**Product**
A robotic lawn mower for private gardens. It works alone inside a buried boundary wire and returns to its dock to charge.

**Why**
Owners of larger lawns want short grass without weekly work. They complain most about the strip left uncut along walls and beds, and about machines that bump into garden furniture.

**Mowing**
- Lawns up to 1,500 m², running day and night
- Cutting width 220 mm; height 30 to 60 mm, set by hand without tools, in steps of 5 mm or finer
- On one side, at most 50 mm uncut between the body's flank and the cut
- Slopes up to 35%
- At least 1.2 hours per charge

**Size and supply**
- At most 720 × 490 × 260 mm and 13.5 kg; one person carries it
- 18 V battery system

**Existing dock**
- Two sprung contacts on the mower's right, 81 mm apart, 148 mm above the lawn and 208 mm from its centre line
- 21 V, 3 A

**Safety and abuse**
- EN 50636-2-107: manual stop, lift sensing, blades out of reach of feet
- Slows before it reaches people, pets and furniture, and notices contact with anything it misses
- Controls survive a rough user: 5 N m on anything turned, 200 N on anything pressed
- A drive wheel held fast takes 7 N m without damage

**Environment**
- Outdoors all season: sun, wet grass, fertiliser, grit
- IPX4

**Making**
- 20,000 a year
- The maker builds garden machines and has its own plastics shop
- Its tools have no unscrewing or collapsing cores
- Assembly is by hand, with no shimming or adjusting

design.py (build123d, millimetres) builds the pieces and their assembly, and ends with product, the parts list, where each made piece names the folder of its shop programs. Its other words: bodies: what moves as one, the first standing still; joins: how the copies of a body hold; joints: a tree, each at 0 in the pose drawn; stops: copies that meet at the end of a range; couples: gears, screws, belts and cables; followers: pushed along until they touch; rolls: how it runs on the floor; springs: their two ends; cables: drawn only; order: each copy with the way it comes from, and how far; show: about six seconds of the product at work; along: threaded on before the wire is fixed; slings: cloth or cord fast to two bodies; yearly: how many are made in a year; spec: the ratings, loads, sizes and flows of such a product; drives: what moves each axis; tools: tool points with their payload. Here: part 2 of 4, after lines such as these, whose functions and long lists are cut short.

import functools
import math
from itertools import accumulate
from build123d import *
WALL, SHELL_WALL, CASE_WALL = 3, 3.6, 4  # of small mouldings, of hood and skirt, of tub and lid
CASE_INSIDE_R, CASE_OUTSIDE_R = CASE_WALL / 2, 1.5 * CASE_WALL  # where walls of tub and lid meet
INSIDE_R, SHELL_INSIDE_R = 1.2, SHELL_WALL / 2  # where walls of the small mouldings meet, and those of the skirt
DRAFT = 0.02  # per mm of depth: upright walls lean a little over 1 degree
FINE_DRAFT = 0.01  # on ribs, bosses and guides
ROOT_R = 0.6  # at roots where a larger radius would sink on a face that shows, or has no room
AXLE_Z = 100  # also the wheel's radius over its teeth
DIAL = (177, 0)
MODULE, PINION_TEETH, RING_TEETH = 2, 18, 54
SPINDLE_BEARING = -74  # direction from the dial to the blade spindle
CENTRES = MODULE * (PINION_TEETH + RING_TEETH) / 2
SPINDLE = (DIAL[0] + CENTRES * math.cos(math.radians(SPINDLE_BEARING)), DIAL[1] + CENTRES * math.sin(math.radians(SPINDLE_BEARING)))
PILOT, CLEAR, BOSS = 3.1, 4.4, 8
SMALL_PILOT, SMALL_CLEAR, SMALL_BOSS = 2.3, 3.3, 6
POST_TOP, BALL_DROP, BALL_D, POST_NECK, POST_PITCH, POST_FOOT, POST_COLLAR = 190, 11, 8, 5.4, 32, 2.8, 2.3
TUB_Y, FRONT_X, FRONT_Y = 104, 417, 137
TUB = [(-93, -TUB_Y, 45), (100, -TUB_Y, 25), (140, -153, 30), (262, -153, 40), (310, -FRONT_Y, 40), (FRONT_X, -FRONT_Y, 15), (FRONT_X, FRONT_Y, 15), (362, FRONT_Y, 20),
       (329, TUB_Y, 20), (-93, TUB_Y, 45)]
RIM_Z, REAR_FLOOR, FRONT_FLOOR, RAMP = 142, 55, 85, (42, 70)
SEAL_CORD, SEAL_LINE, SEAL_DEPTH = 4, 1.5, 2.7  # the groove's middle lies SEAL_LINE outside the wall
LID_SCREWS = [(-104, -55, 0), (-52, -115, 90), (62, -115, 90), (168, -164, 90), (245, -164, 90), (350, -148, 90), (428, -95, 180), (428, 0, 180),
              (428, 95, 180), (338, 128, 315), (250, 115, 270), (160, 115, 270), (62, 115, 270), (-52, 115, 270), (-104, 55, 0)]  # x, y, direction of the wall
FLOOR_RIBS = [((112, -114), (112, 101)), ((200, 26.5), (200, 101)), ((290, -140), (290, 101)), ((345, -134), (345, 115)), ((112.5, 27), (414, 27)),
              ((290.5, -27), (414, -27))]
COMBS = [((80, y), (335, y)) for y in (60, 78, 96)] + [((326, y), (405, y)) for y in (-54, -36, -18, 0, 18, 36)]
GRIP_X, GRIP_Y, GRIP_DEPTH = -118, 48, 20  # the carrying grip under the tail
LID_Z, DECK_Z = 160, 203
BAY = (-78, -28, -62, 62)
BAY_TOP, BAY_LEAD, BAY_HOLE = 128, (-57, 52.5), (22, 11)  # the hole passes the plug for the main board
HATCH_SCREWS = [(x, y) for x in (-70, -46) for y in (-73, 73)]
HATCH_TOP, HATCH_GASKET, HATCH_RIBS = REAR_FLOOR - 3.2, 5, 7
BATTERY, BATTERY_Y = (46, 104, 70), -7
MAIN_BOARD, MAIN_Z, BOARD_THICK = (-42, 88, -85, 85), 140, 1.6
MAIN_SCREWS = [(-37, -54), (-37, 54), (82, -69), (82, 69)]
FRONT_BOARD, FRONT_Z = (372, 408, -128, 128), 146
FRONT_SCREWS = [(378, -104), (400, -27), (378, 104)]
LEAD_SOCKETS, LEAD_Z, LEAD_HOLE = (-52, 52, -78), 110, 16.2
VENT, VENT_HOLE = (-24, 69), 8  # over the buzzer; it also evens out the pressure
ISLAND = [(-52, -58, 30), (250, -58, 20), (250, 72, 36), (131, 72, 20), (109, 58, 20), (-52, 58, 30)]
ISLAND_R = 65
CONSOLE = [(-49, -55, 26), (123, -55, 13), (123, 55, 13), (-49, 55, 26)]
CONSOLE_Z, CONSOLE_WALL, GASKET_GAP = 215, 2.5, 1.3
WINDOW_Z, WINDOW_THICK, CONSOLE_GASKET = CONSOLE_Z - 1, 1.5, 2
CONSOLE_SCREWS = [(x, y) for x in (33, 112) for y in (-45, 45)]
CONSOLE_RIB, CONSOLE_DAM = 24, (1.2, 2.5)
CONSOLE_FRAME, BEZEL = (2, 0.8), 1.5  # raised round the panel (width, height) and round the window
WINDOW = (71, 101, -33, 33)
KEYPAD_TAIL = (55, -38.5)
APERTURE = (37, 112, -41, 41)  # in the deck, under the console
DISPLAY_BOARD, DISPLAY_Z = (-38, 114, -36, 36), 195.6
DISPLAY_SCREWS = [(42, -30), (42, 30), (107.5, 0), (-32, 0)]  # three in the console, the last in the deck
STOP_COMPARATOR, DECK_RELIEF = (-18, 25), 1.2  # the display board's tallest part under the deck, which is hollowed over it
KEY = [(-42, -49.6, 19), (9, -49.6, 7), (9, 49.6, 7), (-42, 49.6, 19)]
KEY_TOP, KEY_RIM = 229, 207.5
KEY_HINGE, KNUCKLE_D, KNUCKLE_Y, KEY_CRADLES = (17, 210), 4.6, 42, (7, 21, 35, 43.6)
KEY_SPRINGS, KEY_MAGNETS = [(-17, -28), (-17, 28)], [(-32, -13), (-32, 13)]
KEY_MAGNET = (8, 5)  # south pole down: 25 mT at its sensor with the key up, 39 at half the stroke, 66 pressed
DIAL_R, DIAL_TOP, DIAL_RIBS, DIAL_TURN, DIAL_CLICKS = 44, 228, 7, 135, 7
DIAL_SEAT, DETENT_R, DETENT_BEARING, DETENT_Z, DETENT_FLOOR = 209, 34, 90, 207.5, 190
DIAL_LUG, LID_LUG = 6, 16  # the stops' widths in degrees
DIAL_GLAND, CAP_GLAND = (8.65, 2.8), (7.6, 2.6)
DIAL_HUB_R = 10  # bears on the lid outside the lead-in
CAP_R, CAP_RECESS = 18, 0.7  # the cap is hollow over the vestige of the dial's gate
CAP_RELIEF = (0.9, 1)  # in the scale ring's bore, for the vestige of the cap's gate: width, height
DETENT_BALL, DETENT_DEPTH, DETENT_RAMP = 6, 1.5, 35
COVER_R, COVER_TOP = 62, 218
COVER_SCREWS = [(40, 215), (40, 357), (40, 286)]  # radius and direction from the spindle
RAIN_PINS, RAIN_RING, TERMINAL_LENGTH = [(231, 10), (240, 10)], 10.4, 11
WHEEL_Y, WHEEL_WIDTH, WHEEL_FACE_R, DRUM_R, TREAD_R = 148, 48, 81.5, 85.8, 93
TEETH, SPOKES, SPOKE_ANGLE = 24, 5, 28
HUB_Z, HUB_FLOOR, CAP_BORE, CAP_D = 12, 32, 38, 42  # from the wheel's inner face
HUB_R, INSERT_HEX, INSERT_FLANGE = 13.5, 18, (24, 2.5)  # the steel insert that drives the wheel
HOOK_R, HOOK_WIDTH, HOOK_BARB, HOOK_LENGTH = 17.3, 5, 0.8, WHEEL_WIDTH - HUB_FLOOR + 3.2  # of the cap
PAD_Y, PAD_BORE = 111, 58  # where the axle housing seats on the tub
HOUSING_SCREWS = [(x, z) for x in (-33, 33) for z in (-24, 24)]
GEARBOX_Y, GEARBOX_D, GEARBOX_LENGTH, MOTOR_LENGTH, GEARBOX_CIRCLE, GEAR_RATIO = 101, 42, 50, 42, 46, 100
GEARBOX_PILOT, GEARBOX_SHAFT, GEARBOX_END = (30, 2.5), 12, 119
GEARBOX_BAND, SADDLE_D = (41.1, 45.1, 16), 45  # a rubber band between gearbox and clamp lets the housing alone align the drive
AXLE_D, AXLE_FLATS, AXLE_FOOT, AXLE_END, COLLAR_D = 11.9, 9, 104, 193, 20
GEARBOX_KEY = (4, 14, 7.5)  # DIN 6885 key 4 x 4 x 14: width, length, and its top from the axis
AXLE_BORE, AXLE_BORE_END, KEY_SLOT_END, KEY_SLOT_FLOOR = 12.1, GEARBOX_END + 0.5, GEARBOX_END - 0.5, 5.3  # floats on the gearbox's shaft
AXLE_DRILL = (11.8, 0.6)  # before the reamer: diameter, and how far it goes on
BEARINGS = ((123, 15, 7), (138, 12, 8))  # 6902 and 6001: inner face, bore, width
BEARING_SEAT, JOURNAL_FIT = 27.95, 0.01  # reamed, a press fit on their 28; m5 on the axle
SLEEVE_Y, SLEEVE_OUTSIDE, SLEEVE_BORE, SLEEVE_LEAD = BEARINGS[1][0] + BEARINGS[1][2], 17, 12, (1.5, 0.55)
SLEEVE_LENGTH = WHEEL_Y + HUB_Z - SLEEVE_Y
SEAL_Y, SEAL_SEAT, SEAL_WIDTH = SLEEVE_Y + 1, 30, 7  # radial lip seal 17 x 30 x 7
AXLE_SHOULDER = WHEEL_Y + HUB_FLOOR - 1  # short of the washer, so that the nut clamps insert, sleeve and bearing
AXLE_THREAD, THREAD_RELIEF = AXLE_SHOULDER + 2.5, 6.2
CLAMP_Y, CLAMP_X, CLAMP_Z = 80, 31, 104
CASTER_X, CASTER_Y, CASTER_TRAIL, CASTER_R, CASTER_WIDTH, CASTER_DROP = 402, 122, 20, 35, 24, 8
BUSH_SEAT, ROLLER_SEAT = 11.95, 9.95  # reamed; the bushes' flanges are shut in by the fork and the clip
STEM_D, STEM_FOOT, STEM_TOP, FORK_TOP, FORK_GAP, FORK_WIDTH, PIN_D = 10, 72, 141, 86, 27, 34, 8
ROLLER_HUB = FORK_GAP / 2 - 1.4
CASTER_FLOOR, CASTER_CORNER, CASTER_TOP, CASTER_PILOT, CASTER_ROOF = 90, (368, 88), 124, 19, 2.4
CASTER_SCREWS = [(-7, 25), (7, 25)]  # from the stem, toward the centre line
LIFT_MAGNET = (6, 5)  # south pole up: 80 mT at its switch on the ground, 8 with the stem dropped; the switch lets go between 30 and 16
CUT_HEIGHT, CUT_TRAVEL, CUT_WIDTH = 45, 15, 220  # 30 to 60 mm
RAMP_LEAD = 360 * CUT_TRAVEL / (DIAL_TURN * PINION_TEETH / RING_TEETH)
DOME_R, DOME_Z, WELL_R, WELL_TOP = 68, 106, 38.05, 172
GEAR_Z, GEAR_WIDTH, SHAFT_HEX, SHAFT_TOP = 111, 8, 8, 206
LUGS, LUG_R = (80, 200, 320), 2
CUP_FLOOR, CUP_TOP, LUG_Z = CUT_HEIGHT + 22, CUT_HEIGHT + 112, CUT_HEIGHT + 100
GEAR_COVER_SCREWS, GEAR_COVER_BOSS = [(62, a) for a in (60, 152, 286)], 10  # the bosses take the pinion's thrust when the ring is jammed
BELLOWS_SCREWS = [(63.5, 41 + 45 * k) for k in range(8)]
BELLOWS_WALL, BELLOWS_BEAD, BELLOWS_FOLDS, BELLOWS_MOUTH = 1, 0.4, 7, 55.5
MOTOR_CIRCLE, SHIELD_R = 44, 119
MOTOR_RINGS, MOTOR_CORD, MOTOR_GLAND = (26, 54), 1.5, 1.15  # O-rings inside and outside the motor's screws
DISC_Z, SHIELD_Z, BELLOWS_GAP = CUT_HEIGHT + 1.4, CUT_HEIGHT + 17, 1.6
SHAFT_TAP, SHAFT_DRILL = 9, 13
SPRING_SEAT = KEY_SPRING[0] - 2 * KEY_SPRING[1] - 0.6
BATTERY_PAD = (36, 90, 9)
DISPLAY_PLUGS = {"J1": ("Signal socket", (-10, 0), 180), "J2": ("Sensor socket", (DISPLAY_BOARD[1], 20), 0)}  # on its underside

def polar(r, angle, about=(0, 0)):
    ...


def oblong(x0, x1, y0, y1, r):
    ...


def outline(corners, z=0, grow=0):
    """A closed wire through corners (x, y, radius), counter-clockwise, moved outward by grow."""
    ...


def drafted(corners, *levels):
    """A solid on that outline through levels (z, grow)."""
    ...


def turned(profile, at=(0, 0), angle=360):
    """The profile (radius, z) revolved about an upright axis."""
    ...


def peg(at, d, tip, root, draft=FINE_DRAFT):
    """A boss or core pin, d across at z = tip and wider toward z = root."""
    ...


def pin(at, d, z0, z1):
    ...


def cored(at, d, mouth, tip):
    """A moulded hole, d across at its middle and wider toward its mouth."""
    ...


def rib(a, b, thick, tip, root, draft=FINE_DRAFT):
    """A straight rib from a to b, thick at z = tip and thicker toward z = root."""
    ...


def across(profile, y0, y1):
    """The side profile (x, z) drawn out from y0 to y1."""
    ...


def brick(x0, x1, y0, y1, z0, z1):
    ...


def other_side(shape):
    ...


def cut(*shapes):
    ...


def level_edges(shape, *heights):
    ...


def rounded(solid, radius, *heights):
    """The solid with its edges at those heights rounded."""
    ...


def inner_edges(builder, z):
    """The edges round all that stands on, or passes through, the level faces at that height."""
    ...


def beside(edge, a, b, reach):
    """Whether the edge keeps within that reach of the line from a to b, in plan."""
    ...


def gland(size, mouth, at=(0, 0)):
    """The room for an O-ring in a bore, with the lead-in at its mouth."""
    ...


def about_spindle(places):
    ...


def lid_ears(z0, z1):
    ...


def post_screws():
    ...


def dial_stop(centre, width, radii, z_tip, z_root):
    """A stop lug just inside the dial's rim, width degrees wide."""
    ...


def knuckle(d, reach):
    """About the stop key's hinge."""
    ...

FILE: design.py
def make_lid():
    """The upper half of the chassis; console, dial and round cover stand on its island."""
    inside = DECK_Z - CASE_WALL
    detent = polar(DETENT_R, DETENT_BEARING, DIAL)
    with BuildPart() as lid:
        add(drafted(TUB, (RIM_Z, 6), (RIM_Z + WALL, 6)))
        add(rounded(drafted(TUB, (RIM_Z + WALL, 0), (LID_Z, -0.4)), CASE_OUTSIDE_R, LID_Z))
        fillet(inner_edges(lid, RIM_Z + WALL), CASE_INSIDE_R)
        add(lid_ears(RIM_Z, RIM_Z + WALL))
        # the island that shows through the hood
        add([drafted(ISLAND, (LID_Z, 1), (DECK_Z - 1, 0), (DECK_Z, -1)),
             turned([(0, LID_Z), (ISLAND_R + 1, LID_Z), (ISLAND_R, DECK_Z - 1), (ISLAND_R - 1, DECK_Z), (0, DECK_Z)], SPINDLE)])
        fillet(inner_edges(lid, LID_Z), CASE_INSIDE_R)
        cut(rounded(drafted(TUB, (RIM_Z - 1, -3.7), (LID_Z - CASE_WALL, -4.2)), CASE_INSIDE_R, LID_Z - CASE_WALL))
        rooms = drafted(ISLAND, (LID_Z - 5, -2.8), (inside, -3.8)), peg(SPINDLE, 2 * ISLAND_R - 7.6, inside, LID_Z - 5, DRAFT)
        cut(*(rounded(room, CASE_INSIDE_R, inside) for room in rooms))
        fillet(inner_edges(lid, LID_Z - CASE_WALL), CASE_OUTSIDE_R)
        # bosses for the rubber posts, and posts that stop the cutting unit when it is pushed up
        add([peg(at, BOSS, tip, root) for at in post_screws() for tip, root in ((LID_Z - 13.5, LID_Z - CASE_WALL), (LID_Z + POST_COLLAR, LID_Z))])
        stops = about_spindle([(44, a) for a in LUGS[1:]])
        add([peg(at, 8, CUP_TOP + CUT_TRAVEL + 0.5, inside) - peg(at, 3.6, inside, CUP_TOP + CUT_TRAVEL - 1) for at in stops])
        # the dial's bearing with its O-ring groove, its stops, and the detent's pocket
        add(turned([(0, 190), (10, 190), (10.2, inside), (11.2, DECK_Z), (11, DIAL_SEAT), (0, DIAL_SEAT)], DIAL))
        reach = DIAL_TURN + (DIAL_LUG + LID_LUG) / 2
        add([dial_stop(DETENT_BEARING + 180 + s * reach, LID_LUG, (36, 39.5), 208.4, DECK_Z).translate((*DIAL, 0)) for s in (-1, 1)])
        add([peg(detent, 10.5, DETENT_FLOOR - 2.5, inside), peg(detent, 10, DETENT_Z + 1, DECK_Z)])
        # cradles of the stop key's hinge, seats of its springs, and the blind boss for the display board's rear screw
        x, z = KEY_HINGE
        add([rib((x - 4, side * y), (x + 4, side * y), 2.4, z - 0.6, DECK_Z) for y in KEY_CRADLES for side in (-1, 1)])
        cut(knuckle(KNUCKLE_D + 0.4, KNUCKLE_Y))
        add([peg(at, SPRING_SEAT, DECK_Z + 3, DECK_Z) - peg(at, SPRING_SEAT - 3.4, DECK_Z, DECK_Z + 3) for at in KEY_SPRINGS])
        add([peg(DISPLAY_SCREWS[-1], SMALL_BOSS, tip, root) for tip, root in ((DISPLAY_Z + BOARD_THICK, inside), (DISPLAY_Z + 12, DECK_Z))])
        cut(cored(DISPLAY_SCREWS[-1], SMALL_PILOT, DISPLAY_Z, DISPLAY_Z + 10.2))
        # reliefs over the display board's comparator and over the pins of its socket
        (x, y), (left, *_, right) = STOP_COMPARATOR, socket_pins(*DISPLAY_PLUGS["J1"])
        reliefs = oblong(x - 5, x + 5, y - 6.5, y + 6.5, 2), oblong(left[0] - 2.5, left[0] + 2.5, right[1] - 2.5, left[1] + 2.5, 2)
        cut(*(drafted(relief, (inside - 1, 1), (inside + DECK_RELIEF, 0)) for relief in reliefs))
        # a dam locates the console's gasket
        seat, (width, height) = console_gasket_outlines()[1], CONSOLE_DAM
        add(drafted(seat, (DECK_Z, -0.1), (DECK_Z + height, -0.3)) - drafted(seat, (DECK_Z, -0.2 - width), (DECK_Z + height, -0.1 - width)))
        # ring round the rain electrodes, with a drain
        rain = [sum(pair) / 2 for pair in zip(*RAIN_PINS)]
        add(turned([(RAIN_RING - 1.6, DECK_Z), (RAIN_RING, DECK_Z), (RAIN_RING - 0.3, DECK_Z + 1.2), (RAIN_RING - 1.3, DECK_Z + 1.2)], rain, 345))
        cut(peg(DIAL, 13.86, 189, DIAL_SEAT - 2), gland(DIAL_GLAND, DIAL_SEAT, DIAL),
            peg(detent, 6, DETENT_FLOOR, DETENT_Z + 2), drafted(oblong(*APERTURE, 4), (inside - 1, 0), (DECK_Z + 1, 0)))
        cut(*(cored(at, PILOT, LID_Z + POST_COLLAR + 1, LID_Z - 11) for at in post_screws()), *(pin((x, y), CLEAR, RIM_Z - 1, RIM_Z + 4) for x, y, _ in LID_SCREWS),
            *(pin(at, SMALL_CLEAR, inside - 1, DECK_Z + 1) for at in CONSOLE_SCREWS + about_spindle(COVER_SCREWS)),
            *(pin(at, SMALL_CLEAR, inside - 1, DECK_Z + 1) for at in RAIN_PINS), pin(VENT, VENT_HOLE, LID_Z - 5, LID_Z + 1))
    return lid.part


def make_console():
    rim, under = DECK_Z + GASKET_GAP, CONSOLE_Z - CONSOLE_WALL
    with BuildPart() as console:
        add(drafted(CONSOLE, (rim, 0), (CONSOLE_Z - 1.2, -0.2), (CONSOLE_Z, -1.4)))
        partition = rib((CONSOLE_RIB, -55), (CONSOLE_RIB, 55), 2, rim - 1, under)  # shuts the display's room off from the key's
        cut(*(rounded(room, INSIDE_R, under) for room in (drafted(CONSOLE, (rim - 1, -2.3), (under, -2.5)) - partition).solids()))
        add([peg(at, SMALL_BOSS, DECK_Z, under) for at in CONSOLE_SCREWS] + [peg(at, SMALL_BOSS, DISPLAY_Z + BOARD_THICK, under) for at in DISPLAY_SCREWS[:-1]])
        cut(*(cored(at, SMALL_PILOT, 190, under) for at in CONSOLE_SCREWS + DISPLAY_SCREWS[:-1]))
        # raised frame and bezel
        width, height = CONSOLE_FRAME
        for corners, outer, inner in ((CONSOLE, -1.4, -1.4 - width), (oblong(*WINDOW, 2), 0.5 + BEZEL, 0.5)):
            add(drafted(corners, (CONSOLE_Z, outer), (CONSOLE_Z + height, outer - 0.5)) - drafted(corners, (CONSOLE_Z, inner), (CONSOLE_Z + height, inner + 0.3)))
        cut(drafted(KEY, (under - 1, 0.7), (CONSOLE_Z + 1, 0.7)))
        # the window lies in a rebate; the keypad's tail passes a slot
        cut(drafted(oblong(*WINDOW, 2), (under - 1, -2), (CONSOLE_Z, -2)), drafted(oblong(*WINDOW, 2), (WINDOW_Z, 0.2), (CONSOLE_Z + 1, 0.2)))
        x, y = KEYPAD_TAIL
        cut(drafted(oblong(x - 6, x + 6, y - 1.5, y + 1.5, 1), (under - 1, 0), (CONSOLE_Z + 1, 0)))
    return console.part


def make_window():
    with BuildPart() as window:
        with BuildSketch():
            RectangleRounded(WINDOW[1] - WINDOW[0], WINDOW[3] - WINDOW[2], 2)
        extrude(amount=WINDOW_THICK)
    return window.part


def console_gasket_outlines():
    rear, edge = CONSOLE_RIB - 2.5, CONSOLE_RIB + 3.5
    return [(rear, -56, 2), (124, -56, 14), (124, 56, 14), (rear, 56, 2)], [(edge, -50, 2), (118.5, -50, 8), (118.5, 50, 8), (edge, 50, 2)]


def make_console_gasket():
    outer, inner = console_gasket_outlines()
    with BuildPart() as gasket:
        extrude(Face(outline(outer), [outline(inner)]), CONSOLE_GASKET, dir=(0, 0, 1))
    return gasket.part


def make_stop_key():
    """Swings on a knuckle along its whole front edge, so that it trips wherever it is pressed; its magnets work the Hall sensors through the deck."""
    (hinge, foot), flange, under = KEY_HINGE, CONSOLE_Z - CONSOLE_WALL, KEY_TOP - 2.5
    d, height = KEY_MAGNET
    with BuildPart() as key:
        add(drafted(KEY, (KEY_RIM, -0.1), (foot, 0), (CONSOLE_Z + 5, -0.15), (KEY_TOP - 1, -4.5), (KEY_TOP, -6)))
        add(drafted(KEY, (foot, 2), (flange, 2)))
        fillet(inner_edges(key, foot) + inner_edges(key, flange), ROOT_R)
        # the tongue to the knuckle is thinner where the lid's cradles stand
        tongue = brick(KEY[1][0] - 1, hinge, -KNUCKLE_Y, KNUCKLE_Y, foot - 1.9, foot + KNUCKLE_D / 2)
        slots = [brick(hinge - 5, hinge, side * y - 1.7, side * y + 1.7, foot - 2, foot) for y in KEY_CRADLES[:-1] for side in (-1, 1)]
        add([tongue.cut(*slots), knuckle(KNUCKLE_D, KNUCKLE_Y)])
        # inside: the magnets' bosses, a rib from each, and the seats of the springs
        bosses = [peg(at, d + 2.8, KEY_RIM, KEY_TOP) for at in KEY_MAGNETS] + [rib((x, y), (KEY[1][0], y), 1.6, foot + 2, KEY_TOP) for x, y in KEY_MAGNETS]
        bosses += [peg(at, SPRING_SEAT, under - 3, KEY_TOP) - peg(at, SPRING_SEAT - 3.4, KEY_TOP, under - 4) for at in KEY_SPRINGS]
        room = rounded(drafted(KEY, (KEY_RIM - 1, -2.2), (CONSOLE_Z + 4.3, -2.5), (under, -6.2)), INSIDE_R, under).cut(*bosses).solid()
        seats = [edge for edge in level_edges(room, under) if edge.is_closed]
        roots = [edge for edge in level_edges(room, under) if any(beside(edge, (x, y), (KEY[1][0], y), d) for x, y in KEY_MAGNETS)]
        cut(room.fillet(ROOT_R, seats + roots))
        cut(*(peg(at, d + 0.1, KEY_RIM + height, KEY_RIM - 1, DRAFT) + peg(at, d - 1.2, under - 0.2, KEY_RIM) for at in KEY_MAGNETS))
    return key.part


def hexagon(flats):
    return [polar(flats / math.sqrt(3), 60 * k) for k in range(6)]


def make_dial():
    """About its own axis, at the mower's heights."""
    with BuildPart() as dial:
        with BuildSketch(Plane.XZ):
            profile = Polygon((0, 191), (6.3, 191), (6.82, 192.6), (7, DIAL_SEAT), (DIAL_HUB_R, DIAL_SEAT), (DIAL_HUB_R + 0.2, DIAL_TOP - 2.5), (24, DIAL_TOP - 2.5),
                    (25.3, 220.2), (40, 210), (40.4, 204.5),
                    (42.8, 204.5), (42.5, 211.3), (27.4, 221.8), (26, DIAL_TOP), (6.2, DIAL_TOP), (6, SHAFT_TOP + 3), (0, SHAFT_TOP + 3), align=None)
            fillet(profile.vertices().filter_by_position(Axis.Y, DIAL_TOP - 2.6, DIAL_TOP - 2.4), INSIDE_R)
        revolve(axis=Axis.Z)
        # seven pairs of grip ribs
        grip = across([(25.5, 227), (25.5, 222), (41.5, 211), (41.5, 204.5), (DIAL_R, 204.5), (DIAL_R - 0.3, 216), (37, 221.5)], -20, 20)
        pair = [grip & rib((20, s * 3), (46, s * 5.5), 2.2, DIAL_TOP, 204, 0.015) for s in (-1, 1)]
        add([Rot(0, 0, 360 / DIAL_RIBS * k - 90) * one for k in range(DIAL_RIBS) for one in pair])
        # detent track with a notch every 5 mm of height, and the stop lug
        track, apex = DETENT_Z + DETENT_BALL / 2 - DETENT_DEPTH, DETENT_Z + DETENT_BALL / 2 / math.cos(math.radians(DETENT_RAMP))
        add(turned([(DETENT_R - 1.2, track), (DETENT_R + 1.2, track), (DETENT_R + 1.3, 214), (DETENT_R - 1.3, 216)]))
        foot = apex - 5 * math.tan(math.radians(DETENT_RAMP))
        notch = Rot(0, 0, -90) * across([(-5, foot), (5, foot), (0, apex)], DETENT_R - 3, DETENT_R + 3)
        cut(*(Rot(0, 0, DETENT_BEARING - DIAL_TURN + k * 2 * DIAL_TURN / (DIAL_CLICKS - 1)) * notch for k in range(DIAL_CLICKS)))
        add(dial_stop(DETENT_BEARING + 180, DIAL_LUG, (35, 41), 204.5, 216) & turned([(0, 200), (42, 200), (42, 210), (30, 218), (0, 218)]))
        cut(drafted(hexagon(SHAFT_HEX), (190, 0.2), (SHAFT_TOP, 0.04)), pin((0, 0), 4.5, SHAFT_TOP - 1, SHAFT_TOP + 4))
        cut(gland(CAP_GLAND, DIAL_TOP))
    return dial.part


def make_scale_ring():
    with BuildPart() as ring:
        with BuildSketch():
            Circle(25)
            Circle(CAP_R + 0.2, mode=Mode.SUBTRACT)
        extrude(amount=2, taper=3)
        cut(peg((0, 0), 2 * (CAP_R + CAP_RELIEF[0]), CAP_RELIEF[1], 0, DRAFT))
        with BuildSketch(Plane.XY.offset(2)):
            with PolarLocations(21.6, DIAL_CLICKS, -90 - DIAL_TURN, 2 * DIAL_TURN, endpoint=True):
                Rectangle(4, 1.2)
        extrude(amount=-0.4, mode=Mode.SUBTRACT)
    return ring.part


def make_dial_cap():
    with BuildPart() as cap:
        with BuildSketch(Plane.XZ):
            Polygon((0, CAP_RECESS), (4.4, CAP_RECESS), (4.5, -7), (5.5, -7), (5.94, -5.6), (6, CAP_RECESS), (CAP_R - 1.8, CAP_RECESS), (CAP_R - 1.3, 0), (CAP_R, 0),
                    (CAP_R - 0.2, 1.6), (CAP_R - 0.8, 2), (0, 2), align=None)
        revolve(axis=Axis.Z)
    return cap.part


def make_round_cover():
    def form(depth):
        r, knee, top = COVER_R - depth, 210 - depth / 2, COVER_TOP - depth
        body = turned([(0, DECK_Z - depth), (r, DECK_Z - depth), (r - 0.3, knee), (r - 8 + depth / 2, top), (0, top)], SPINDLE)
        bay = peg(DIAL, 2 * (DIAL_R + 2 + depth), DECK_Z - 4, COVER_TOP + 1, DRAFT)
        if depth == 0:
            return body - bay
        return rounded(body - bay, INSIDE_R, knee, top)

    screws = about_spindle(COVER_SCREWS)
    with BuildPart() as cover:
        add(form(0))
        cut(form(2.4).cut(*(peg(at, SMALL_BOSS, DECK_Z - 3, COVER_TOP) - cored(at, SMALL_PILOT, DECK_Z - 4, COVER_TOP + 1) for at in screws)))
        # the index that the dial is read by
        with BuildSketch(Plane.XY.offset(COVER_TOP)):
            with Locations(polar(DIAL_R + 8, 270, DIAL)):
                RegularPolygon(3.5, 3, rotation=90)
        extrude(amount=-0.4, mode=Mode.SUBTRACT)
    return cover.part


# ---------------------------------------------------------------- drive wheels; z runs outward along the axle
def wheel_pockets():
    slot = [(27, -7, 2), (71, -5, 3), (71, 5, 3), (27, 7, 2)]
    window = [(27.5, 0, 3), (67.5, -29, 3), (75.5, 0, 60), (67.5, 29, 3)]
    return [(corners, 360 / SPOKES * (k + step)) for k in range(SPOKES) for corners, step in ((slot, 0), (window, 0.5))]


def double_flat(d, flats, z0, z1):
    return pin((0, 0), d, z0, z1) & brick(-d, d, -flats / 2, flats / 2, z0 - 1, z1 + 1)


@functools.cache
def make_wheel_centre():
    face, lip, hub = WHEEL_WIDTH, WHEEL_WIDTH - 4, HUB_Z + INSERT_FLANGE[1]
    with BuildPart() as centre:
        with BuildSketch(Plane.XZ):
            Polygon((0, hub), (HUB_R, hub), (HUB_R + 0.2, HUB_FLOOR - 3), (21.6, HUB_FLOOR - 3), (22, face - 3.8), (WHEEL_FACE_R - 3.2, face - 3.8),
                    (WHEEL_FACE_R - 3, lip - 2),
                    (DRUM_R - 4.6, lip - 4), (DRUM_R - 3.6, 0), (DRUM_R, 0), (DRUM_R - 0.6, lip), (WHEEL_FACE_R, lip), (WHEEL_FACE_R - 0.1, face),
                    (CAP_BORE / 2 + 0.2, face), (CAP_BORE / 2, HUB_FLOOR), (0, HUB_FLOOR), align=None)
        revolve(axis=Axis.Z)
        # five twin spokes stand between sunk panels
        add([Rot(0, 0, angle) * drafted(corners, (face - 7.6, 2.2), (face - 3.7, 2.9)) for corners, angle in wheel_pockets()])
        # ribs behind them, and keys that the tread is moulded round
        web = across([(HUB_R - 1, hub + 1), (DRUM_R - 2, 8), (DRUM_R - 2, lip - 1), (79.5, lip - 1), (79.5, face - 2), (21, face - 2), (21, HUB_FLOOR - 2),
                      (HUB_R - 1, HUB_FLOOR - 2)], -5, 5)
        add([Rot(0, 0, 180 / SPOKES * k) * (web & rib((0, 0), (90, 0), 2, 7, face)) for k in range(2 * SPOKES)])
        add([Rot(0, 0, 36 * k + 18) * rib((DRUM_R - 2, 0), (DRUM_R + 1.5, 0), 2.4, lip - 2, 0) for k in range(10)])
        cut(*(Rot(0, 0, angle) * drafted(corners, (face - 4, -0.7), (face + 0.1, 0)) for corners, angle in wheel_pockets()))
        cut(drafted(hexagon(INSERT_HEX - 0.08), (HUB_Z, 0), (HUB_FLOOR + 1, 0)))
        # windows for the cap's hooks
        cut(*(Rot(0, 0, way) * brick(-3.1, 3.1, HOOK_R - 3, HOOK_R + 0.15, HUB_FLOOR - 4, HUB_FLOOR + 1) for way in (0, 180)))
    return centre.part


def hub_insert_outlines():
    """The hexagon with its corners rounded, and the bore for the axle's flats."""
    return [(*corner, 1) for corner in hexagon(INSERT_HEX)], double_flat(AXLE_D + 0.1, AXLE_FLATS + 0.06, -50, 50)


def make_hub_insert():
    """Takes the axle's flats and the nut's clamp off the plastic. Its flange lies on z = 0 and its hexagon points down"""
    (d, thick), length = INSERT_FLANGE, HUB_FLOOR - HUB_Z
    corners, bore = hub_insert_outlines()
    with BuildPart() as insert:
        with BuildSketch():
            Circle(d / 2)
        extrude(amount=-thick)
        add([drafted(corners, (-length, -0.6), (0.7 - length, -0.2)), drafted(corners, (0.7 - length, 0), (-thick, 0))])
        cut(bore)
    return insert.part


def make_tread():
    middle = WHEEL_WIDTH / 2
    tooth = [(TREAD_R - 2, -5), (AXLE_Z, -1.3, 0.8), (AXLE_Z, 1.3, 0.8), (TREAD_R - 2, 5)]
    with BuildPart() as tread:
        with BuildSketch(Plane.XZ):
            Polygon((DRUM_R - 2, 0), (TREAD_R - 0.6, 0), (TREAD_R, middle), (TREAD_R - 0.5, WHEEL_WIDTH - 1), (TREAD_R - 1.5, WHEEL_WIDTH),
                    (WHEEL_FACE_R - 1, WHEEL_WIDTH),
                    (WHEEL_FACE_R - 1, WHEEL_WIDTH - 5), (DRUM_R - 2, WHEEL_WIDTH - 5), align=None)
        revolve(axis=Axis.Z)
        # two rows of teeth, half a pitch apart
        rows = drafted(tooth, (middle, 0), (WHEEL_WIDTH - 1, -0.4)), Rot(0, 0, 180 / TEETH) * drafted(tooth, (0.5, -0.4), (middle, 0))
        add([Rot(0, 0, 360 / TEETH * k + 270 - SPOKE_ANGLE + 180 / TEETH) * one for k in range(TEETH) for one in rows])
        cut(make_wheel_centre())
    return tread.part


def make_hub_cap():
    """Lies on the wheel's face at z = 0. Its two hooks are pressed back from the wheel's open inner side."""
    r, ledge = CAP_BORE / 2 - 0.1, -HOOK_LENGTH
    with BuildPart() as cap:
        with BuildSketch(Plane.XZ):
            Polygon((0, 0), (HOOK_R - 0.5, 0), (HOOK_R - 0.4, -3), (r - 0.4, -3), (r, 0), (CAP_D / 2, 0), (CAP_D / 2 - 0.2, 1.2), (CAP_D / 2 - 1.2, 2), (0, 2),
                    align=None)
        revolve(axis=Axis.Z)
        arm = drafted(oblong(-HOOK_WIDTH / 2, HOOK_WIDTH / 2, HOOK_R - 1.8, HOOK_R, 0), (ledge - 2.5, -0.1), (0, 0.15))
        barb = Rot(0, 0, 90) * across([(HOOK_R - 0.5, ledge), (HOOK_R + HOOK_BARB, ledge), (HOOK_R + HOOK_BARB, ledge - 0.5), (HOOK_R - 0.5, ledge - 2.5)], -2, 2)
        add([Rot(0, 0, way) * part for way in (0, 180) for part in (arm, barb)])
    return cap.part


# ---------------------------------------------------------------- chassis
def drive_frame(side):
    """z runs outward along the axle from the centre line; side is 1 on the left and -1 on the right."""
    return Pos(0, 0, AXLE_Z) * Rot(-side * 90, 0, 0)


def tub_form(depth):
    """The tub at that depth under its skin; its floor steps up to make room for the cutting unit."""
    rear, front, (foot, crest) = REAR_FLOOR + depth, FRONT_FLOOR + depth, (x - depth * 0.4 for x in RAMP)
    step = across([(-200, 40), (-200, rear), (foot, rear), (crest, front), (450, front), (450, 40)], -200, 200)
    for x, radius in ((foot, 2 * CASE_OUTSIDE_R - depth), (crest, CASE_OUTSIDE_R + depth)):
        step = step.fillet(radius, [edge for edge in step.edges().filter_by(Axis.Y) if abs(edge.center().X - x) < 0.01])
    form = drafted(TUB, (REAR_FLOOR - 1, -(RIM_Z - REAR_FLOOR + 1) * DRAFT - depth), (RIM_Z + depth, depth * DRAFT - depth)) - step
    return form.fillet(CASE_OUTSIDE_R - depth, [max(level_edges(form, rear), key=lambda edge: -edge.center().X)])


def caster_corners(lift):
    """The floor is higher over the casters."""
    corner = drafted(oblong(CASTER_CORNER[0], 440, CASTER_CORNER[1], 170, 6), (FRONT_FLOOR - 1, lift + 0.3), (CASTER_FLOOR + lift, lift))
    corner = rounded(corner, CASE_INSIDE_R, CASTER_FLOOR + lift)
    return corner, other_side(corner)


def caster_frame(side):
    """About that caster's stem; y runs toward the centre line."""
    return Pos(CASTER_X, side * CASTER_Y) * Rot(0, 0, 90 + side * 90)


def lead_frame(y):
    """On the outside of the tub's leaning front wall; z points out of it."""
    return Pos(FRONT_X - (RIM_Z - LEAD_Z) * DRAFT, y, LEAD_Z) * Rot(0, 90 + math.degrees(math.atan(DRAFT)), 0)


def bay_hole():
    (x, y), (length, width) = BAY_LEAD, BAY_HOLE
    return oblong(x - length / 2, x + length / 2, y - width / 2, y + width / 2, 4)


def towers():
    """Tall screw bosses, cored from below: place, floor, top, pilot hole."""
    return ([((x, y), REAR_FLOOR, CLAMP_Z, PILOT) for x in (-CLAMP_X, CLAMP_X) for y in (-CLAMP_Y, CLAMP_Y)]
            + [(at, FRONT_FLOOR, MAIN_Z, SMALL_PILOT) for at in MAIN_SCREWS[2:]]
            + [((x, y), CASTER_FLOOR if abs(y) > CASTER_CORNER[1] else FRONT_FLOOR, FRONT_Z, SMALL_PILOT) for x, y in FRONT_SCREWS])

def make_tub():
    """The sealed lower half of the chassis: it carries the drives, the battery, the boards and the casters."""
    bay, grip = oblong(*BAY, 4), [(GRIP_X, -GRIP_Y, 10), (TUB[0][0] + 2, -GRIP_Y, 0), (TUB[0][0] + 2, GRIP_Y, 0), (GRIP_X, GRIP_Y, 10)]
    with BuildPart() as tub:
        add([tub_form(0), drafted(TUB, (RIM_Z - 5, 5.9), (RIM_Z, 6))])
        fillet(inner_edges(tub, RIM_Z - 5), CASE_INSIDE_R)
        add(lid_ears(RIM_Z - WALL, RIM_Z))
        # carrying grip: four fingers hook up behind its lip; its cheeks run down the tail
        cheeks = across([(GRIP_X - 1, RIM_Z), (GRIP_X - 1, RIM_Z - GRIP_DEPTH), (GRIP_X + 11, RIM_Z - GRIP_DEPTH), (TUB[0][0] + 3, RIM_Z - 3 * GRIP_DEPTH),
                         (TUB[0][0] + 3, RIM_Z)], -GRIP_Y - 1, GRIP_Y + 1)
        hollow = drafted([(x + 9 * (r == 0), y, r) for x, y, r in grip], (RIM_Z - 3 * GRIP_DEPTH, -3.2), (RIM_Z - CASE_WALL, -3.8))
        add((drafted(grip, (RIM_Z - 3 * GRIP_DEPTH, -0.6), (RIM_Z, 0)) & cheeks) - rounded(hollow, CASE_INSIDE_R, RIM_Z - CASE_WALL))
        cut(*caster_corners(0), tub_form(CASE_WALL).cut(*caster_corners(CASE_WALL)))
        # outsides of the battery bay and of the cutting unit's dome
        add([rounded(drafted(bay, (REAR_FLOOR + 1, CASE_WALL - 0.4), (BAY_TOP + CASE_WALL, CASE_WALL - 1.9)), CASE_WALL, BAY_TOP + CASE_WALL),
             rounded(peg(SPINDLE, 2 * (DOME_R + CASE_WALL), DOME_Z + CASE_WALL, FRONT_FLOOR + 1, DRAFT), CASE_WALL, DOME_Z + CASE_WALL)])
        fillet(inner_edges(tub, REAR_FLOOR + CASE_WALL) + inner_edges(tub, FRONT_FLOOR + CASE_WALL), CASE_INSIDE_R)
        # lid screw bosses, each tied to the wall
        add([peg((x, y), BOSS, RIM_Z - 14, RIM_Z - WALL) for x, y, _ in LID_SCREWS])
        add([rib(polar(3, way, (x, y)), polar(12.5, way, (x, y)), 1.8, RIM_Z - 13, RIM_Z - WALL) for x, y, way in LID_SCREWS])
        # ribs on the floor
        add([rib(a, b, 2.2, FRONT_FLOOR + 28, FRONT_FLOOR + CASE_WALL) for a, b in FLOOR_RIBS])
        # combs stiffen the floor and narrow the way to the cutting unit from the left and the front
        add([rib(a, b, 3, REAR_FLOOR, FRONT_FLOOR + 1) for a, b in COMBS])
        fillet([edge for edge in level_edges(tub, FRONT_FLOOR) if any(beside(edge, a, b, 2) for a, b in COMBS)], CASE_INSIDE_R)
        # battery bay, open below, with the bosses of its hatch
        add([peg(at, 10, REAR_FLOOR + 12, REAR_FLOOR + 1) for at in HATCH_SCREWS])
        add([peg(at, SMALL_BOSS, MAIN_Z, BAY_TOP + CASE_WALL) for at in MAIN_SCREWS[:2]])
        stops = [rib((x, BATTERY_Y + BATTERY[1] / 2 + 1.4), (x + way * 8, BATTERY_Y + BATTERY[1] / 2 + 1.4), 1.5, REAR_FLOOR + 30, BAY_TOP + 1)
                 for x, way in ((BAY[0] - 1, 1), (BAY[1] + 1, -1))]
        stops += [rib((x, BAY[2] - 1), (x, BATTERY_Y - BATTERY[1] / 2 - 0.7), 1.5, REAR_FLOOR + 30, BAY_TOP + 1) for x in (BAY[0] + 14, BAY[1] - 14)]
        cut(rounded(drafted(bay, (REAR_FLOOR - 1, 0), (BAY_TOP, -1.5)), CASE_INSIDE_R, BAY_TOP).cut(*stops), drafted(bay_hole(), (BAY_TOP - 1, 0), (BAY_TOP + 5, 0)))
        cut(*(pin(at, 5, REAR_FLOOR - 1, REAR_FLOOR + 6) + pin(at, 4.4, REAR_FLOOR, REAR_FLOOR + 9.5) for at in HATCH_SCREWS))
        # saddles and seats of the gearmotors
        for side in (-1, 1):
            frame = drive_frame(side)
            add(rib((-CLAMP_X + 5, side * CLAMP_Y), (CLAMP_X - 5, side * CLAMP_Y), 2.2, AXLE_Z - 8, REAR_FLOOR + 1) - frame * pin((0, 0), SADDLE_D, 60, 90))
            add([frame * peg((0, 0), PAD_BORE + 8.6, PAD_Y, TUB_Y - 2.5), *(frame * peg(at, BOSS, PAD_Y, TUB_Y - 2.5) for at in HOUSING_SCREWS)])
            gland = turned([(0, 96), (PAD_BORE / 2, 96), (PAD_BORE / 2, TUB_Y - 2.5), (PAD_BORE / 2 + 0.1, PAD_Y - 2), (PAD_BORE / 2 + 3.1, PAD_Y - 2),
                            (PAD_BORE / 2 + 3.1, PAD_Y + 1), (0, PAD_Y + 1)])
            cut(frame * gland, *(frame * cored(at, PILOT, PAD_Y + 1, PAD_Y - 9.6) for at in HOUSING_SCREWS))
        # towers for the clamps and the boards
        add([peg(at, 12.6, top - 12, floor + 1) + peg(at, pilot * 2.6, top, top - 12) for at, floor, top, pilot in towers()])
        cut(*(peg(at, 7.4, top - 14.5, floor - 1) for at, floor, top, _ in towers()), *(cored(at, pilot, top + 1, top - 11) for at, _, top, pilot in towers()))
        # a blind dome over each caster brings its magnet close under the front board without a way in for water
        shoulder, roof, r = STEM_GROOVE + 2.5, STEM_TOP + 1, CASTER_PILOT / 2
        for frame in map(caster_frame, (-1, 1)):
            add(frame * turned([(0, CASTER_FLOOR + 1), (r + 3.6, CASTER_FLOOR + 1), (r + 3, shoulder + WALL), (9, shoulder + WALL), (8.9, roof + CASTER_ROOF),
                                (0, roof + CASTER_ROOF)]))
            add([frame * peg(at, BOSS, CASTER_FLOOR + 13.5, CASTER_FLOOR + 1) for at in CASTER_SCREWS])
            cut(frame * turned([(0, CASTER_FLOOR - 1), (r + 0.1, CASTER_FLOOR - 1), (r + 0.1 - FINE_DRAFT * (shoulder - CASTER_FLOOR + 1), shoulder), (6.1, shoulder),
                                (6, roof), (0, roof)]))
            cut(*(frame * cored(at, PILOT, CASTER_FLOOR - 1, CASTER_FLOOR + 11) for at in CASTER_SCREWS))
        cut(*(lead_frame(y) * pin((0, 0), LEAD_HOLE, -CASE_WALL - 1, 1) for y in LEAD_SOCKETS))
        # dome and slotted well of the cutting unit
        add(turned([(0, DOME_Z + CASE_WALL), (46.5, DOME_Z + CASE_WALL), (46.5, GEAR_Z), (WELL_R + 4.4, GEAR_Z), (WELL_R + 3.8, WELL_TOP), (0, WELL_TOP)], SPINDLE))
        add([peg(at, GEAR_COVER_BOSS, GEAR_Z + GEAR_WIDTH + 0.4, DOME_Z + CASE_WALL) for at in about_spindle(GEAR_COVER_SCREWS)])
        add([peg(at, SMALL_BOSS, DOME_Z + 12.5, DOME_Z + CASE_WALL) for at in about_spindle(BELLOWS_SCREWS)])
        cut(rounded(peg(SPINDLE, 2 * DOME_R, DOME_Z, FRONT_FLOOR - 1, DRAFT), CASE_INSIDE_R, DOME_Z), peg(SPINDLE, 2 * WELL_R, DOME_Z - 1, WELL_TOP + 1, 0.009))
        cut(*(rib(polar(36, a, SPINDLE), polar(44, a, SPINDLE), 2 * LUG_R + 0.3, LUG_Z - CUT_TRAVEL - LUG_R - 1, WELL_TOP + 1, 0.009) for a in LUGS))
        # seal groove and pilot holes
        cut(drafted(TUB, (RIM_Z - SEAL_DEPTH, SEAL_LINE + 2.15), (RIM_Z + 1, SEAL_LINE + 2.25))
            - drafted(TUB, (RIM_Z - 4, SEAL_LINE - 2.1), (RIM_Z + 2, SEAL_LINE - 2.25)))
        cut(*(cored((x, y), PILOT, RIM_Z + 1, RIM_Z - 11.5) for x, y, _ in LID_SCREWS), *(cored(at, SMALL_PILOT, MAIN_Z + 1, MAIN_Z - 9) for at in MAIN_SCREWS[:2]),
            *(cored(at, SMALL_PILOT, DOME_Z + 15, DOME_Z + CASE_WALL) for at in about_spindle(GEAR_COVER_SCREWS)),
            *(cored(at, SMALL_PILOT, DOME_Z - 1, DOME_Z + 10) for at in about_spindle(BELLOWS_SCREWS)))
    return tub.part


def make_hatch():
    """Its bosses bear on the tub's inserts and set the gasket's squeeze; ribs keep it flat between the screws."""
    top, under, middle = HATCH_TOP, HATCH_TOP - WALL, (BAY[0] + BAY[1]) / 2
    with BuildPart() as hatch:
        add(drafted(oblong(BAY[0] - 9, BAY[1] + 9, BAY[2] - 18, BAY[3] + 18, 14), (top - WALL, -0.8), (top - 2, 0), (top, 0)))
        add([peg(at, 9, REAR_FLOOR, top) for at in HATCH_SCREWS])
        add(drafted(oblong(*BAY, 4), (top, -0.4), (REAR_FLOOR + 2, -0.6)) - drafted(oblong(*BAY, 4), (top, -2.4), (REAR_FLOOR + 3, -2.2)))  # locates it in the bay
        add(drafted(oblong(*BAY, 4), (under - HATCH_RIBS, 3.6), (under, 3.7)) - drafted(oblong(*BAY, 4), (under - HATCH_RIBS, 1.8), (under, 1.7)))
        add(rib((middle, BAY[2] - 2.5), (middle, BAY[3] + 2.5), 1.8, under - HATCH_RIBS, under))
        cut(*(pin(at, 4.5, top - 4, REAR_FLOOR + 1) for at in HATCH_SCREWS))
    return hatch.part


def hatch_gasket_outlines():
    return oblong(BAY[0] - 5.5, BAY[1] + 5.5, BAY[2] - 5.5, BAY[3] + 5.5, 9), oblong(*BAY, 4)


def make_hatch_gasket():
    outer, inner = hatch_gasket_outlines()
    with BuildPart() as gasket:
        extrude(Face(outline(outer), [outline(inner)]), HATCH_GASKET, dir=(0, 0, 1))
    return gasket.part


def make_battery_pad():
    with BuildPart() as pad:
        with BuildSketch():
            RectangleRounded(*BATTERY_PAD[:2], 4)
        extrude(amount=BATTERY_PAD[2])
    return pad.part


def gearbox_screws():
    return [polar(GEARBOX_CIRCLE / 2, 45 + 90 * k) for k in range(4)]


def housing_seats():
    """The reamed seats of the gearbox's pilot, the two bearings and the lip seal: diameter, mouth, floor."""
    (inner, _, inner_width), (outer, _, outer_width) = BEARINGS
    return [(GEARBOX_PILOT[0], GEARBOX_Y, AXLE_FOOT), (BEARING_SEAT, inner, inner + inner_width), (BEARING_SEAT, outer + outer_width, outer),
            (SEAL_SEAT, SEAL_Y + SEAL_WIDTH, SEAL_Y)]


def make_axle_housing():
    """Takes a 6902 and a 6001 bearing and the lip seal, so that the wheel's load spares the gearbox, and centres the gearbox on their axis."""
    (_, inner, shoulder), (_, outer, seat), (_, mouth, _) = housing_seats()[1:]
    r, pilot, screws = BEARING_SEAT / 2, GEARBOX_PILOT[0] / 2, gearbox_screws()
    with BuildPart() as housing:
        with BuildSketch(Plane.XY.offset(PAD_Y)):
            RectangleRounded(78, 60, 6)
            Circle(34)
        extrude(amount=4, taper=1)
        # spigot and register, which carry the gearbox, and bearing tube with its gussets
        add(turned([(25.6, PAD_Y), (25.8, GEARBOX_Y), (PAD_BORE / 2 - 0.8, GEARBOX_Y), (PAD_BORE / 2 - 0.15, GEARBOX_Y + 1), (PAD_BORE / 2 - 0.05, PAD_Y)]))
        add([peg((0, 0), 2 * pilot + 5, GEARBOX_Y, PAD_Y), peg((0, 0), 35, mouth + 0.5, PAD_Y + 4)])
        fillet([edge for edge in level_edges(housing, PAD_Y, PAD_Y + 4) if edge.is_closed and edge.radius < PAD_BORE / 2 - 1], WALL / 2)
        fillet([edge for edge in level_edges(housing, PAD_Y) if edge.is_closed and edge.radius > PAD_BORE / 2 - 1], ROOT_R)  # the O-ring lies in this corner
        add([peg(at, 8.4, GEARBOX_Y, PAD_Y) for at in screws])
        cut(*(peg(at, 8.4, PAD_Y + 4, PAD_Y + 6, DRAFT) for at in screws))  # the sealing washers lie flat
        gusset = across([(15, PAD_Y + 3), (31, PAD_Y + 3), (31, PAD_Y + 5), (15, seat + 2)], -3, 3) & rib((0, 0), (40, 0), 2, seat + 3, PAD_Y)
        add([Rot(0, 0, 90 * k) * gusset for k in range(4)])
        # the seats, with lead-ins
        cut(turned([(0, GEARBOX_Y), (pilot + 0.4, GEARBOX_Y), (pilot, GEARBOX_Y + 0.4), (pilot, AXLE_FOOT), (14.75, AXLE_FOOT), (14.35, inner - 0.6), (r, inner),
                    (r, shoulder), (13.1, shoulder), (13.2, seat), (r, seat), (r, outer), (14.5, SEAL_Y), (SEAL_SEAT / 2, SEAL_Y), (SEAL_SEAT / 2, mouth),
                    (SEAL_SEAT / 2 + 0.5, mouth + 0.5), (0, mouth + 0.5)]))
        cut(*(cored(at, CLEAR, GEARBOX_Y - 1, PAD_Y + 5) for at in screws + HOUSING_SCREWS))
    return housing.part


def make_gearbox_band():
    bore, outside, width = GEARBOX_BAND
    with BuildPart() as band:
        with BuildSketch():
            Circle(outside / 2)
            Circle(bore / 2, mode=Mode.SUBTRACT)
        extrude(amount=width / 2, both=True)
    return band.part


def make_motor_clamp():
    """About the gearbox's axis, which lies along y."""
    foot = CLAMP_Z - AXLE_Z
    with BuildPart() as clamp:
        with BuildSketch(Plane.XZ):
            Circle(SADDLE_D / 2 + 3.2)
            with Locations((0, foot + 2)):
                Rectangle(2 * CLAMP_X + 14, 4)
            Circle(SADDLE_D / 2, mode=Mode.SUBTRACT)
        extrude(amount=8, both=True)
        add(drafted(oblong(-CLAMP_X - 6, CLAMP_X + 6, -7, 7, 4), (foot, 0), (30, -0.5)), mode=Mode.INTERSECT)
        cut(*(pin((x, 0), CLEAR, 0, 10) for x in (-CLAMP_X, CLAMP_X)))
    return clamp.part


def axle_steps():
    """Diameter and place of each corner from the collar outward; a relief with a lead-in lies beyond each bearing's journal."""
    (inner, wide, inner_width), (outer, narrow, _) = BEARINGS
    first, second = wide + JOURNAL_FIT, narrow + JOURNAL_FIT
    return [(COLLAR_D, inner - 1), (wide + 3, inner - 1), (wide + 3, inner), (first, inner), (first, inner + inner_width), (wide - 0.2, inner + inner_width + 1),
            (wide - 0.2, outer), (second, outer), (second, SLEEVE_Y), (AXLE_D, SLEEVE_Y + 1), (AXLE_D, AXLE_SHOULDER - 0.5), (AXLE_D - 1, AXLE_SHOULDER)]


def make_axle():
    with BuildPart() as axle:
        with BuildSketch(Plane.XZ):
            Polygon((0, AXLE_FOOT), (COLLAR_D / 2 - 0.5, AXLE_FOOT), (COLLAR_D / 2, AXLE_FOOT + 0.5), *((d / 2, z) for d, z in axle_steps()),
                    (THREAD_RELIEF / 2, AXLE_SHOULDER), (THREAD_RELIEF / 2, AXLE_THREAD), (4, AXLE_THREAD), (4, AXLE_END - 1), (3, AXLE_END), (0, AXLE_END), align=None)
        revolve(axis=Axis.Z)
        # bore and key slot for the gearbox's shaft, and the flats that drive the wheel
        drill, floor = AXLE_DRILL[0] / 2, AXLE_BORE_END + AXLE_DRILL[1]
        cut(turned([(0, AXLE_FOOT), (AXLE_BORE / 2 + 0.4, AXLE_FOOT), (AXLE_BORE / 2, AXLE_FOOT + 0.4), (AXLE_BORE / 2, AXLE_BORE_END), (drill, AXLE_BORE_END),
                    (drill, floor), (0, floor + drill * math.tan(math.radians(20)))]))
        with BuildSketch(Plane.YZ.offset(KEY_SLOT_FLOOR)):
            with Locations((0, AXLE_FOOT)):
                SlotCenterToCenter(2 * (KEY_SLOT_END - AXLE_FOOT), GEARBOX_KEY[0], rotation=90)
        extrude(amount=COLLAR_D, mode=Mode.SUBTRACT)
        cut(*(brick(-9, 9, y0, y1, WHEEL_Y + HUB_Z - 1, WHEEL_Y + HUB_FLOOR) for y0, y1 in ((-9, -AXLE_FLATS / 2), (AXLE_FLATS / 2, 9))))
    return axle.part


def make_axle_sleeve():
    """The lip seal runs on it, and slides on over the long lead-in at its outer end."""
    r, (lead, drop) = SLEEVE_OUTSIDE / 2, SLEEVE_LEAD
    with BuildPart() as sleeve:
        with BuildSketch(Plane.XZ):
            Polygon((SLEEVE_BORE / 2, 0), (r - 0.4, 0), (r, 0.4), (r, SLEEVE_LENGTH - lead), (r - drop, SLEEVE_LENGTH), (SLEEVE_BORE / 2, SLEEVE_LENGTH), align=None)
        revolve(axis=Axis.Z)
    return sleeve.part


# ---------------------------------------------------------------- casters
def make_caster_housing():
    """Holds the stem's two bushes; it goes up into the tub's dome with the caster in it. About the stem's axis, at the mower's heights."""
    foot, (_, (x, y)) = FORK_TOP + 1, CASTER_SCREWS
    with BuildPart() as housing:
        add(drafted([(-x - 5, -12, 11.5), (x + 5, -12, 11.5), (x + 5, y + 5, 4.5), (-x - 5, y + 5, 4.5)], (foot, -0.1), (CASTER_FLOOR, 0)))
        top = CASTER_PILOT / 2 - FINE_DRAFT * (CASTER_TOP - CASTER_FLOOR)
        add(turned([(0, CASTER_FLOOR), (CASTER_PILOT / 2, CASTER_FLOOR), (top, CASTER_TOP - 0.6), (top - 0.4, CASTER_TOP), (0, CASTER_TOP)]))
        cut(pin((0, 0), BUSH_SEAT, foot - 1, CASTER_TOP + 1))
        cut(*(pin(at, CLEAR, foot - 1, CASTER_FLOOR + 1) for at in CASTER_SCREWS))
    return housing.part


def make_caster_fork():
    """About the stem's axis, at the mower's heights."""
    crown = FORK_TOP - 6
    with BuildPart() as fork:
        with BuildSketch(Plane.XZ):
            with Locations((-CASTER_TRAIL, CASTER_R)):
                Circle(9)
            Polygon((-CASTER_TRAIL - 8.9, CASTER_R), (-CASTER_TRAIL + 8, CASTER_R - 4.1), (12, crown - 8), (13, crown), (-CASTER_TRAIL - 10, crown), align=None)
        extrude(amount=FORK_WIDTH, both=True)
        lean = (crown - CASTER_R) * 0.009
        add(drafted(oblong(-40, 20, -FORK_WIDTH / 2, FORK_WIDTH / 2, 0), (20, -15 * 0.009), (crown, lean)), mode=Mode.INTERSECT)
        cut(drafted(oblong(-45, 25, -FORK_GAP / 2, FORK_GAP / 2, 0), (19, 16 * 0.009), (crown - 5.5, -lean), (crown - 3.5, -lean - 2)))
        add(turned([(0, STEM_FOOT), (8.3, STEM_FOOT), (8.4, crown), (8.3, FORK_TOP), (0, FORK_TOP)]))
        cut(pin((0, 0), STEM_D - 0.1, STEM_FOOT - 1, FORK_TOP + 1), Pos(-CASTER_TRAIL, 0, CASTER_R) * Rot(90, 0, 0) * pin((0, 0), PIN_D + 0.1, -20, 20))
    return fork.part


def make_caster_wheel():
    half = CASTER_WIDTH / 2
    with BuildPart() as wheel:
        with BuildSketch(Plane.XZ):
            with BuildLine():
                tread = ThreePointArc((CASTER_R - 1.6, -half), (CASTER_R, 0), (CASTER_R - 1.6, half))
                side = [(CASTER_R - 3.2, half), (CASTER_R - 3.4, 1.3), (8.2, 1.3), (8, ROLLER_HUB), (ROLLER_SEAT / 2, ROLLER_HUB)]
                Polyline(tread @ 1, *side, *((r, -z) for r, z in side[::-1]), tread @ 0)
            make_face()
        revolve(axis=Axis.Z)
        spoke = rib((6, 0), (CASTER_R - 2.5, 0), 1.6, half - 2, 0)
        add([Rot(0, 0, 60 * k) * one for k in range(6) for one in (spoke, spoke.mirror(Plane.XY))])
    return wheel.part


STEM_CLIP, PIN_CLIP = (8, 1.05), (7, 0.95)  # diameter and width of the grooves for DIN 6799 clips
STEM_GROOVE = CASTER_TOP + 1 + CASTER_DROP
STEM_POCKET = [(LIFT_MAGNET[0] / 2 + 0.05, STEM_TOP), (LIFT_MAGNET[0] / 2 + 0.05, STEM_TOP - LIFT_MAGNET[1]), (0, STEM_TOP - LIFT_MAGNET[1])]
STEM_PROFILE = [(0, STEM_FOOT - 2.5), (6.5, STEM_FOOT - 2.5), (7, STEM_FOOT - 2), (7, STEM_FOOT), (STEM_D / 2, STEM_FOOT), (STEM_D / 2, STEM_TOP - 0.5),
                (STEM_D / 2 - 0.5, STEM_TOP), *STEM_POCKET]
PIN_GROOVE = FORK_WIDTH + 0.4
PIN_PROFILE = [(0, -2.5), (5.8, -2.5), (6.3, -2), (6.3, 0), (PIN_D / 2, 0), (PIN_D / 2, PIN_GROOVE + 2.5), (PIN_D / 2 - 0.5, PIN_GROOVE + 3), (0, PIN_GROOVE + 3)]


def grooved_pin(profile, start, groove, width):
    with BuildPart() as headed:
        with BuildSketch(Plane.XZ):
            Polygon(*profile, align=None)
            with Locations((groove / 2, start)):
                Rectangle(3, width, align=Align.MIN, mode=Mode.SUBTRACT)
        revolve(axis=Axis.Z)
    return headed.part


def make_caster_stem():
    return grooved_pin(STEM_PROFILE, STEM_GROOVE, *STEM_CLIP)


def make_caster_pin():
    return grooved_pin(PIN_PROFILE, PIN_GROOVE, *PIN_CLIP)


# ---------------------------------------------------------------- height gear and cutting unit, about their axes at the mower's heights
def gear_face(teeth, first):
    """Involute teeth of 20 degrees with 0.3 of backlash in the pair; the first stands in that direction."""
    pitch = MODULE * teeth / 2
    base, root, tip = pitch * math.cos(math.radians(20)), pitch - 1.25 * MODULE, pitch + MODULE
    involute = lambda r: math.degrees(math.tan(a := math.acos(min(base / r, 1))) - a)
    half = lambda r: 90 / teeth - math.degrees(0.075 / pitch) + involute(pitch) - involute(r)
    edges = []
    for k in range(teeth):
        centre = first + 360 * k / teeth
        rise, fall = ([polar(r, centre + way * half(r)) for r in (root, max(root, base), pitch, tip)] for way in (-1, 1))
        edges += [Edge.make_three_point_arc(*rise[1:]), Edge.make_line(rise[3], fall[3]), Edge.make_three_point_arc(*fall[:0:-1]),
                  Edge.make_line(fall[0], polar(root, centre + 360 / teeth - half(root)))]
        edges += [Edge.make_line(*flank[:2]) for flank in (rise, fall) if base > root]
    return Face(Wire(edges)).translate((0, 0, GEAR_Z))


def make_pinion():
    top = GEAR_Z + GEAR_WIDTH
    with BuildPart() as pinion:
        extrude(gear_face(PINION_TEETH, SPINDLE_BEARING + 180 / PINION_TEETH), GEAR_WIDTH, dir=(0, 0, 1))
        add(turned([(0, top), (7.5, top), (7.35, top + 14.5), (6.9, top + 15), (0, top + 15)]))
        cut(peg((0, 0), 25, top - 3, GEAR_Z - 1), drafted(hexagon(SHAFT_HEX), (top, 0.04), (top + 16, 0.2)), pin((0, 0), 4.5, GEAR_Z, top + 1))
    return pinion.part


def make_dial_shaft():
    with BuildPart() as shaft:
        with BuildSketch(Plane.XY.offset(GEAR_Z + GEAR_WIDTH)):
            RegularPolygon(SHAFT_HEX / 2, 6, major_radius=False)
        extrude(amount=SHAFT_TOP - GEAR_Z - GEAR_WIDTH)
        hole = turned([(0, -1), (2, -1), (2, SHAFT_TAP), (1.65, SHAFT_TAP), (1.65, SHAFT_DRILL - 1), (0, SHAFT_DRILL)])  # M4 in both ends
        cut(Pos(0, 0, GEAR_Z + GEAR_WIDTH) * hole, Pos(0, 0, SHAFT_TOP) * Rot(180, 0, 0) * hole)
    return shaft.part


def make_height_ring():
    """A gear with three helical ramps, on which the motor cup's lugs ride."""
    top, bore = GEAR_Z + GEAR_WIDTH, WELL_R + 4.65
    under_lug = LUG_Z - LUG_R * math.hypot(1, RAMP_LEAD / (2 * math.pi * bore))
    reach = DIAL_TURN * PINION_TEETH / RING_TEETH + 7
    with BuildPart() as ring:
        extrude(gear_face(RING_TEETH, SPINDLE_BEARING + 180), GEAR_WIDTH, dir=(0, 0, 1))
        crest = under_lug + RAMP_LEAD * (reach - 1) / 360
        add(turned([(0, top), (46.5, top), (46.1, crest), (0, crest)]))
        cut(turned([(0, GEAR_Z - 1), (bore + 0.1, GEAR_Z - 1), (bore, top - 3), (bore + 0.45, crest + 1), (0, crest + 1)]))
        cut(turned([(46.3, GEAR_Z - 1), (49, GEAR_Z - 1), (48.9, top - 3), (46.4, top - 3)]))
        section = Rot(1, 0, 0) * Wire.make_polygon([(40, 0, 0), (49, 0, 0), (49, 0, 45), (40, 0, 45)])
        turns = [reach * (k / 6 - 1) for k in range(13)]
        ramp = Solid.make_loft([Pos(0, 0, under_lug + RAMP_LEAD * turn / 360) * Rot(0, 0, turn) * section for turn in turns])
        cut(*(Rot(0, 0, lug) * ramp for lug in LUGS))
    return ring.part


def make_gear_cover():
    """Holds the ring down and is the pinion's bearing."""
    foot, pinion = GEAR_Z + GEAR_WIDTH + 0.4, polar(CENTRES, SPINDLE_BEARING + 180)
    screws = [polar(r, angle) for r, angle in GEAR_COVER_SCREWS]
    with BuildPart() as cover:
        with BuildSketch(Plane.XY.offset(foot)):
            Circle(59)
            with Locations(pinion):
                Circle(23)
            with Locations(*screws):
                Circle(6)
            Circle(47.4, mode=Mode.SUBTRACT)
        extrude(amount=2.6)
        add([peg(pinion, 20, foot + 11, foot + 2.6), turned([(47.4, foot + 2.6), (49.6, foot + 2.6), (49.5, foot + 8), (47.5, foot + 8)])])
        fillet(inner_edges(cover, foot + 2.6), INSIDE_R)
        cut(peg(pinion, 15.1, foot + 12, foot - 1), *(pin(at, SMALL_CLEAR, foot - 1, foot + 4) for at in screws))
    return cover.part


def motor_screws(first):
    return [polar(MOTOR_CIRCLE / 2, first + 120 * k) for k in range(3)]


def make_motor_cup():
    """Carries the blade motor, and slides in the tub's well."""
    r, lean = WELL_R - 0.8, 0.009 * (CUP_TOP - CUP_FLOOR)
    with BuildPart() as cup:
        with BuildSketch(Plane.XZ):
            Polygon((9, CUP_FLOOR - 4.5), (11.9, CUP_FLOOR - 4.5), (12, CUP_FLOOR), (r - 0.6, CUP_FLOOR), (r, CUP_FLOOR + 1), (r + lean, CUP_TOP),
                    (r + lean - 2.6, CUP_TOP),
                    (r - 2.6, CUP_FLOOR + 4), (r - 3.6, CUP_FLOOR + 3), (11.05, CUP_FLOOR + 3), (11.05, CUP_FLOOR + 1), (6.5, CUP_FLOOR + 1), (6.5, CUP_FLOOR - 0.5),
                    (9, CUP_FLOOR - 0.5), align=None)
        revolve(axis=Axis.Z)
        # three lugs: keys in the well's slots, and followers on the ramps
        blade = drafted(oblong(r - 0.5, 47, -LUG_R, LUG_R, 0), (LUG_Z, 0), (CUP_TOP, 0.11))
        lug = blade + Pos(0, 0, LUG_Z) * Rot(0, 90, 0) * pin((0, 0), 2 * LUG_R, r - 0.5, 47)
        add([Rot(0, 0, angle) * lug for angle in LUGS])
        cut(*(pin(at, 4.5, CUP_FLOOR - 1, CUP_FLOOR + 4) for at in motor_screws(0) + motor_screws(60)))
        with BuildSketch(Plane.XY.offset(CUP_FLOOR + WALL)):
            for bore in MOTOR_RINGS[::-1]:
                Circle(bore / 2 + MOTOR_CORD + 0.3)
                Circle(bore / 2 - 0.15, mode=Mode.SUBTRACT)
        extrude(amount=-MOTOR_GLAND, mode=Mode.SUBTRACT)
    return cup.part


def bellows_line():
    """The middle of the bellows' wall, from the cup's flange to the dome's: radius, z and the radius of each fold."""
    foot, top = CUP_FLOOR - BELLOWS_GAP / 2, DOME_Z - BELLOWS_GAP / 2
    folds = [(57.5 if k % 2 else 37, foot + (top - foot) * k / BELLOWS_FOLDS, 1.2) for k in range(1, BELLOWS_FOLDS)]
    return [(39, foot, 0), *folds, (BELLOWS_MOUTH, top, 0)]
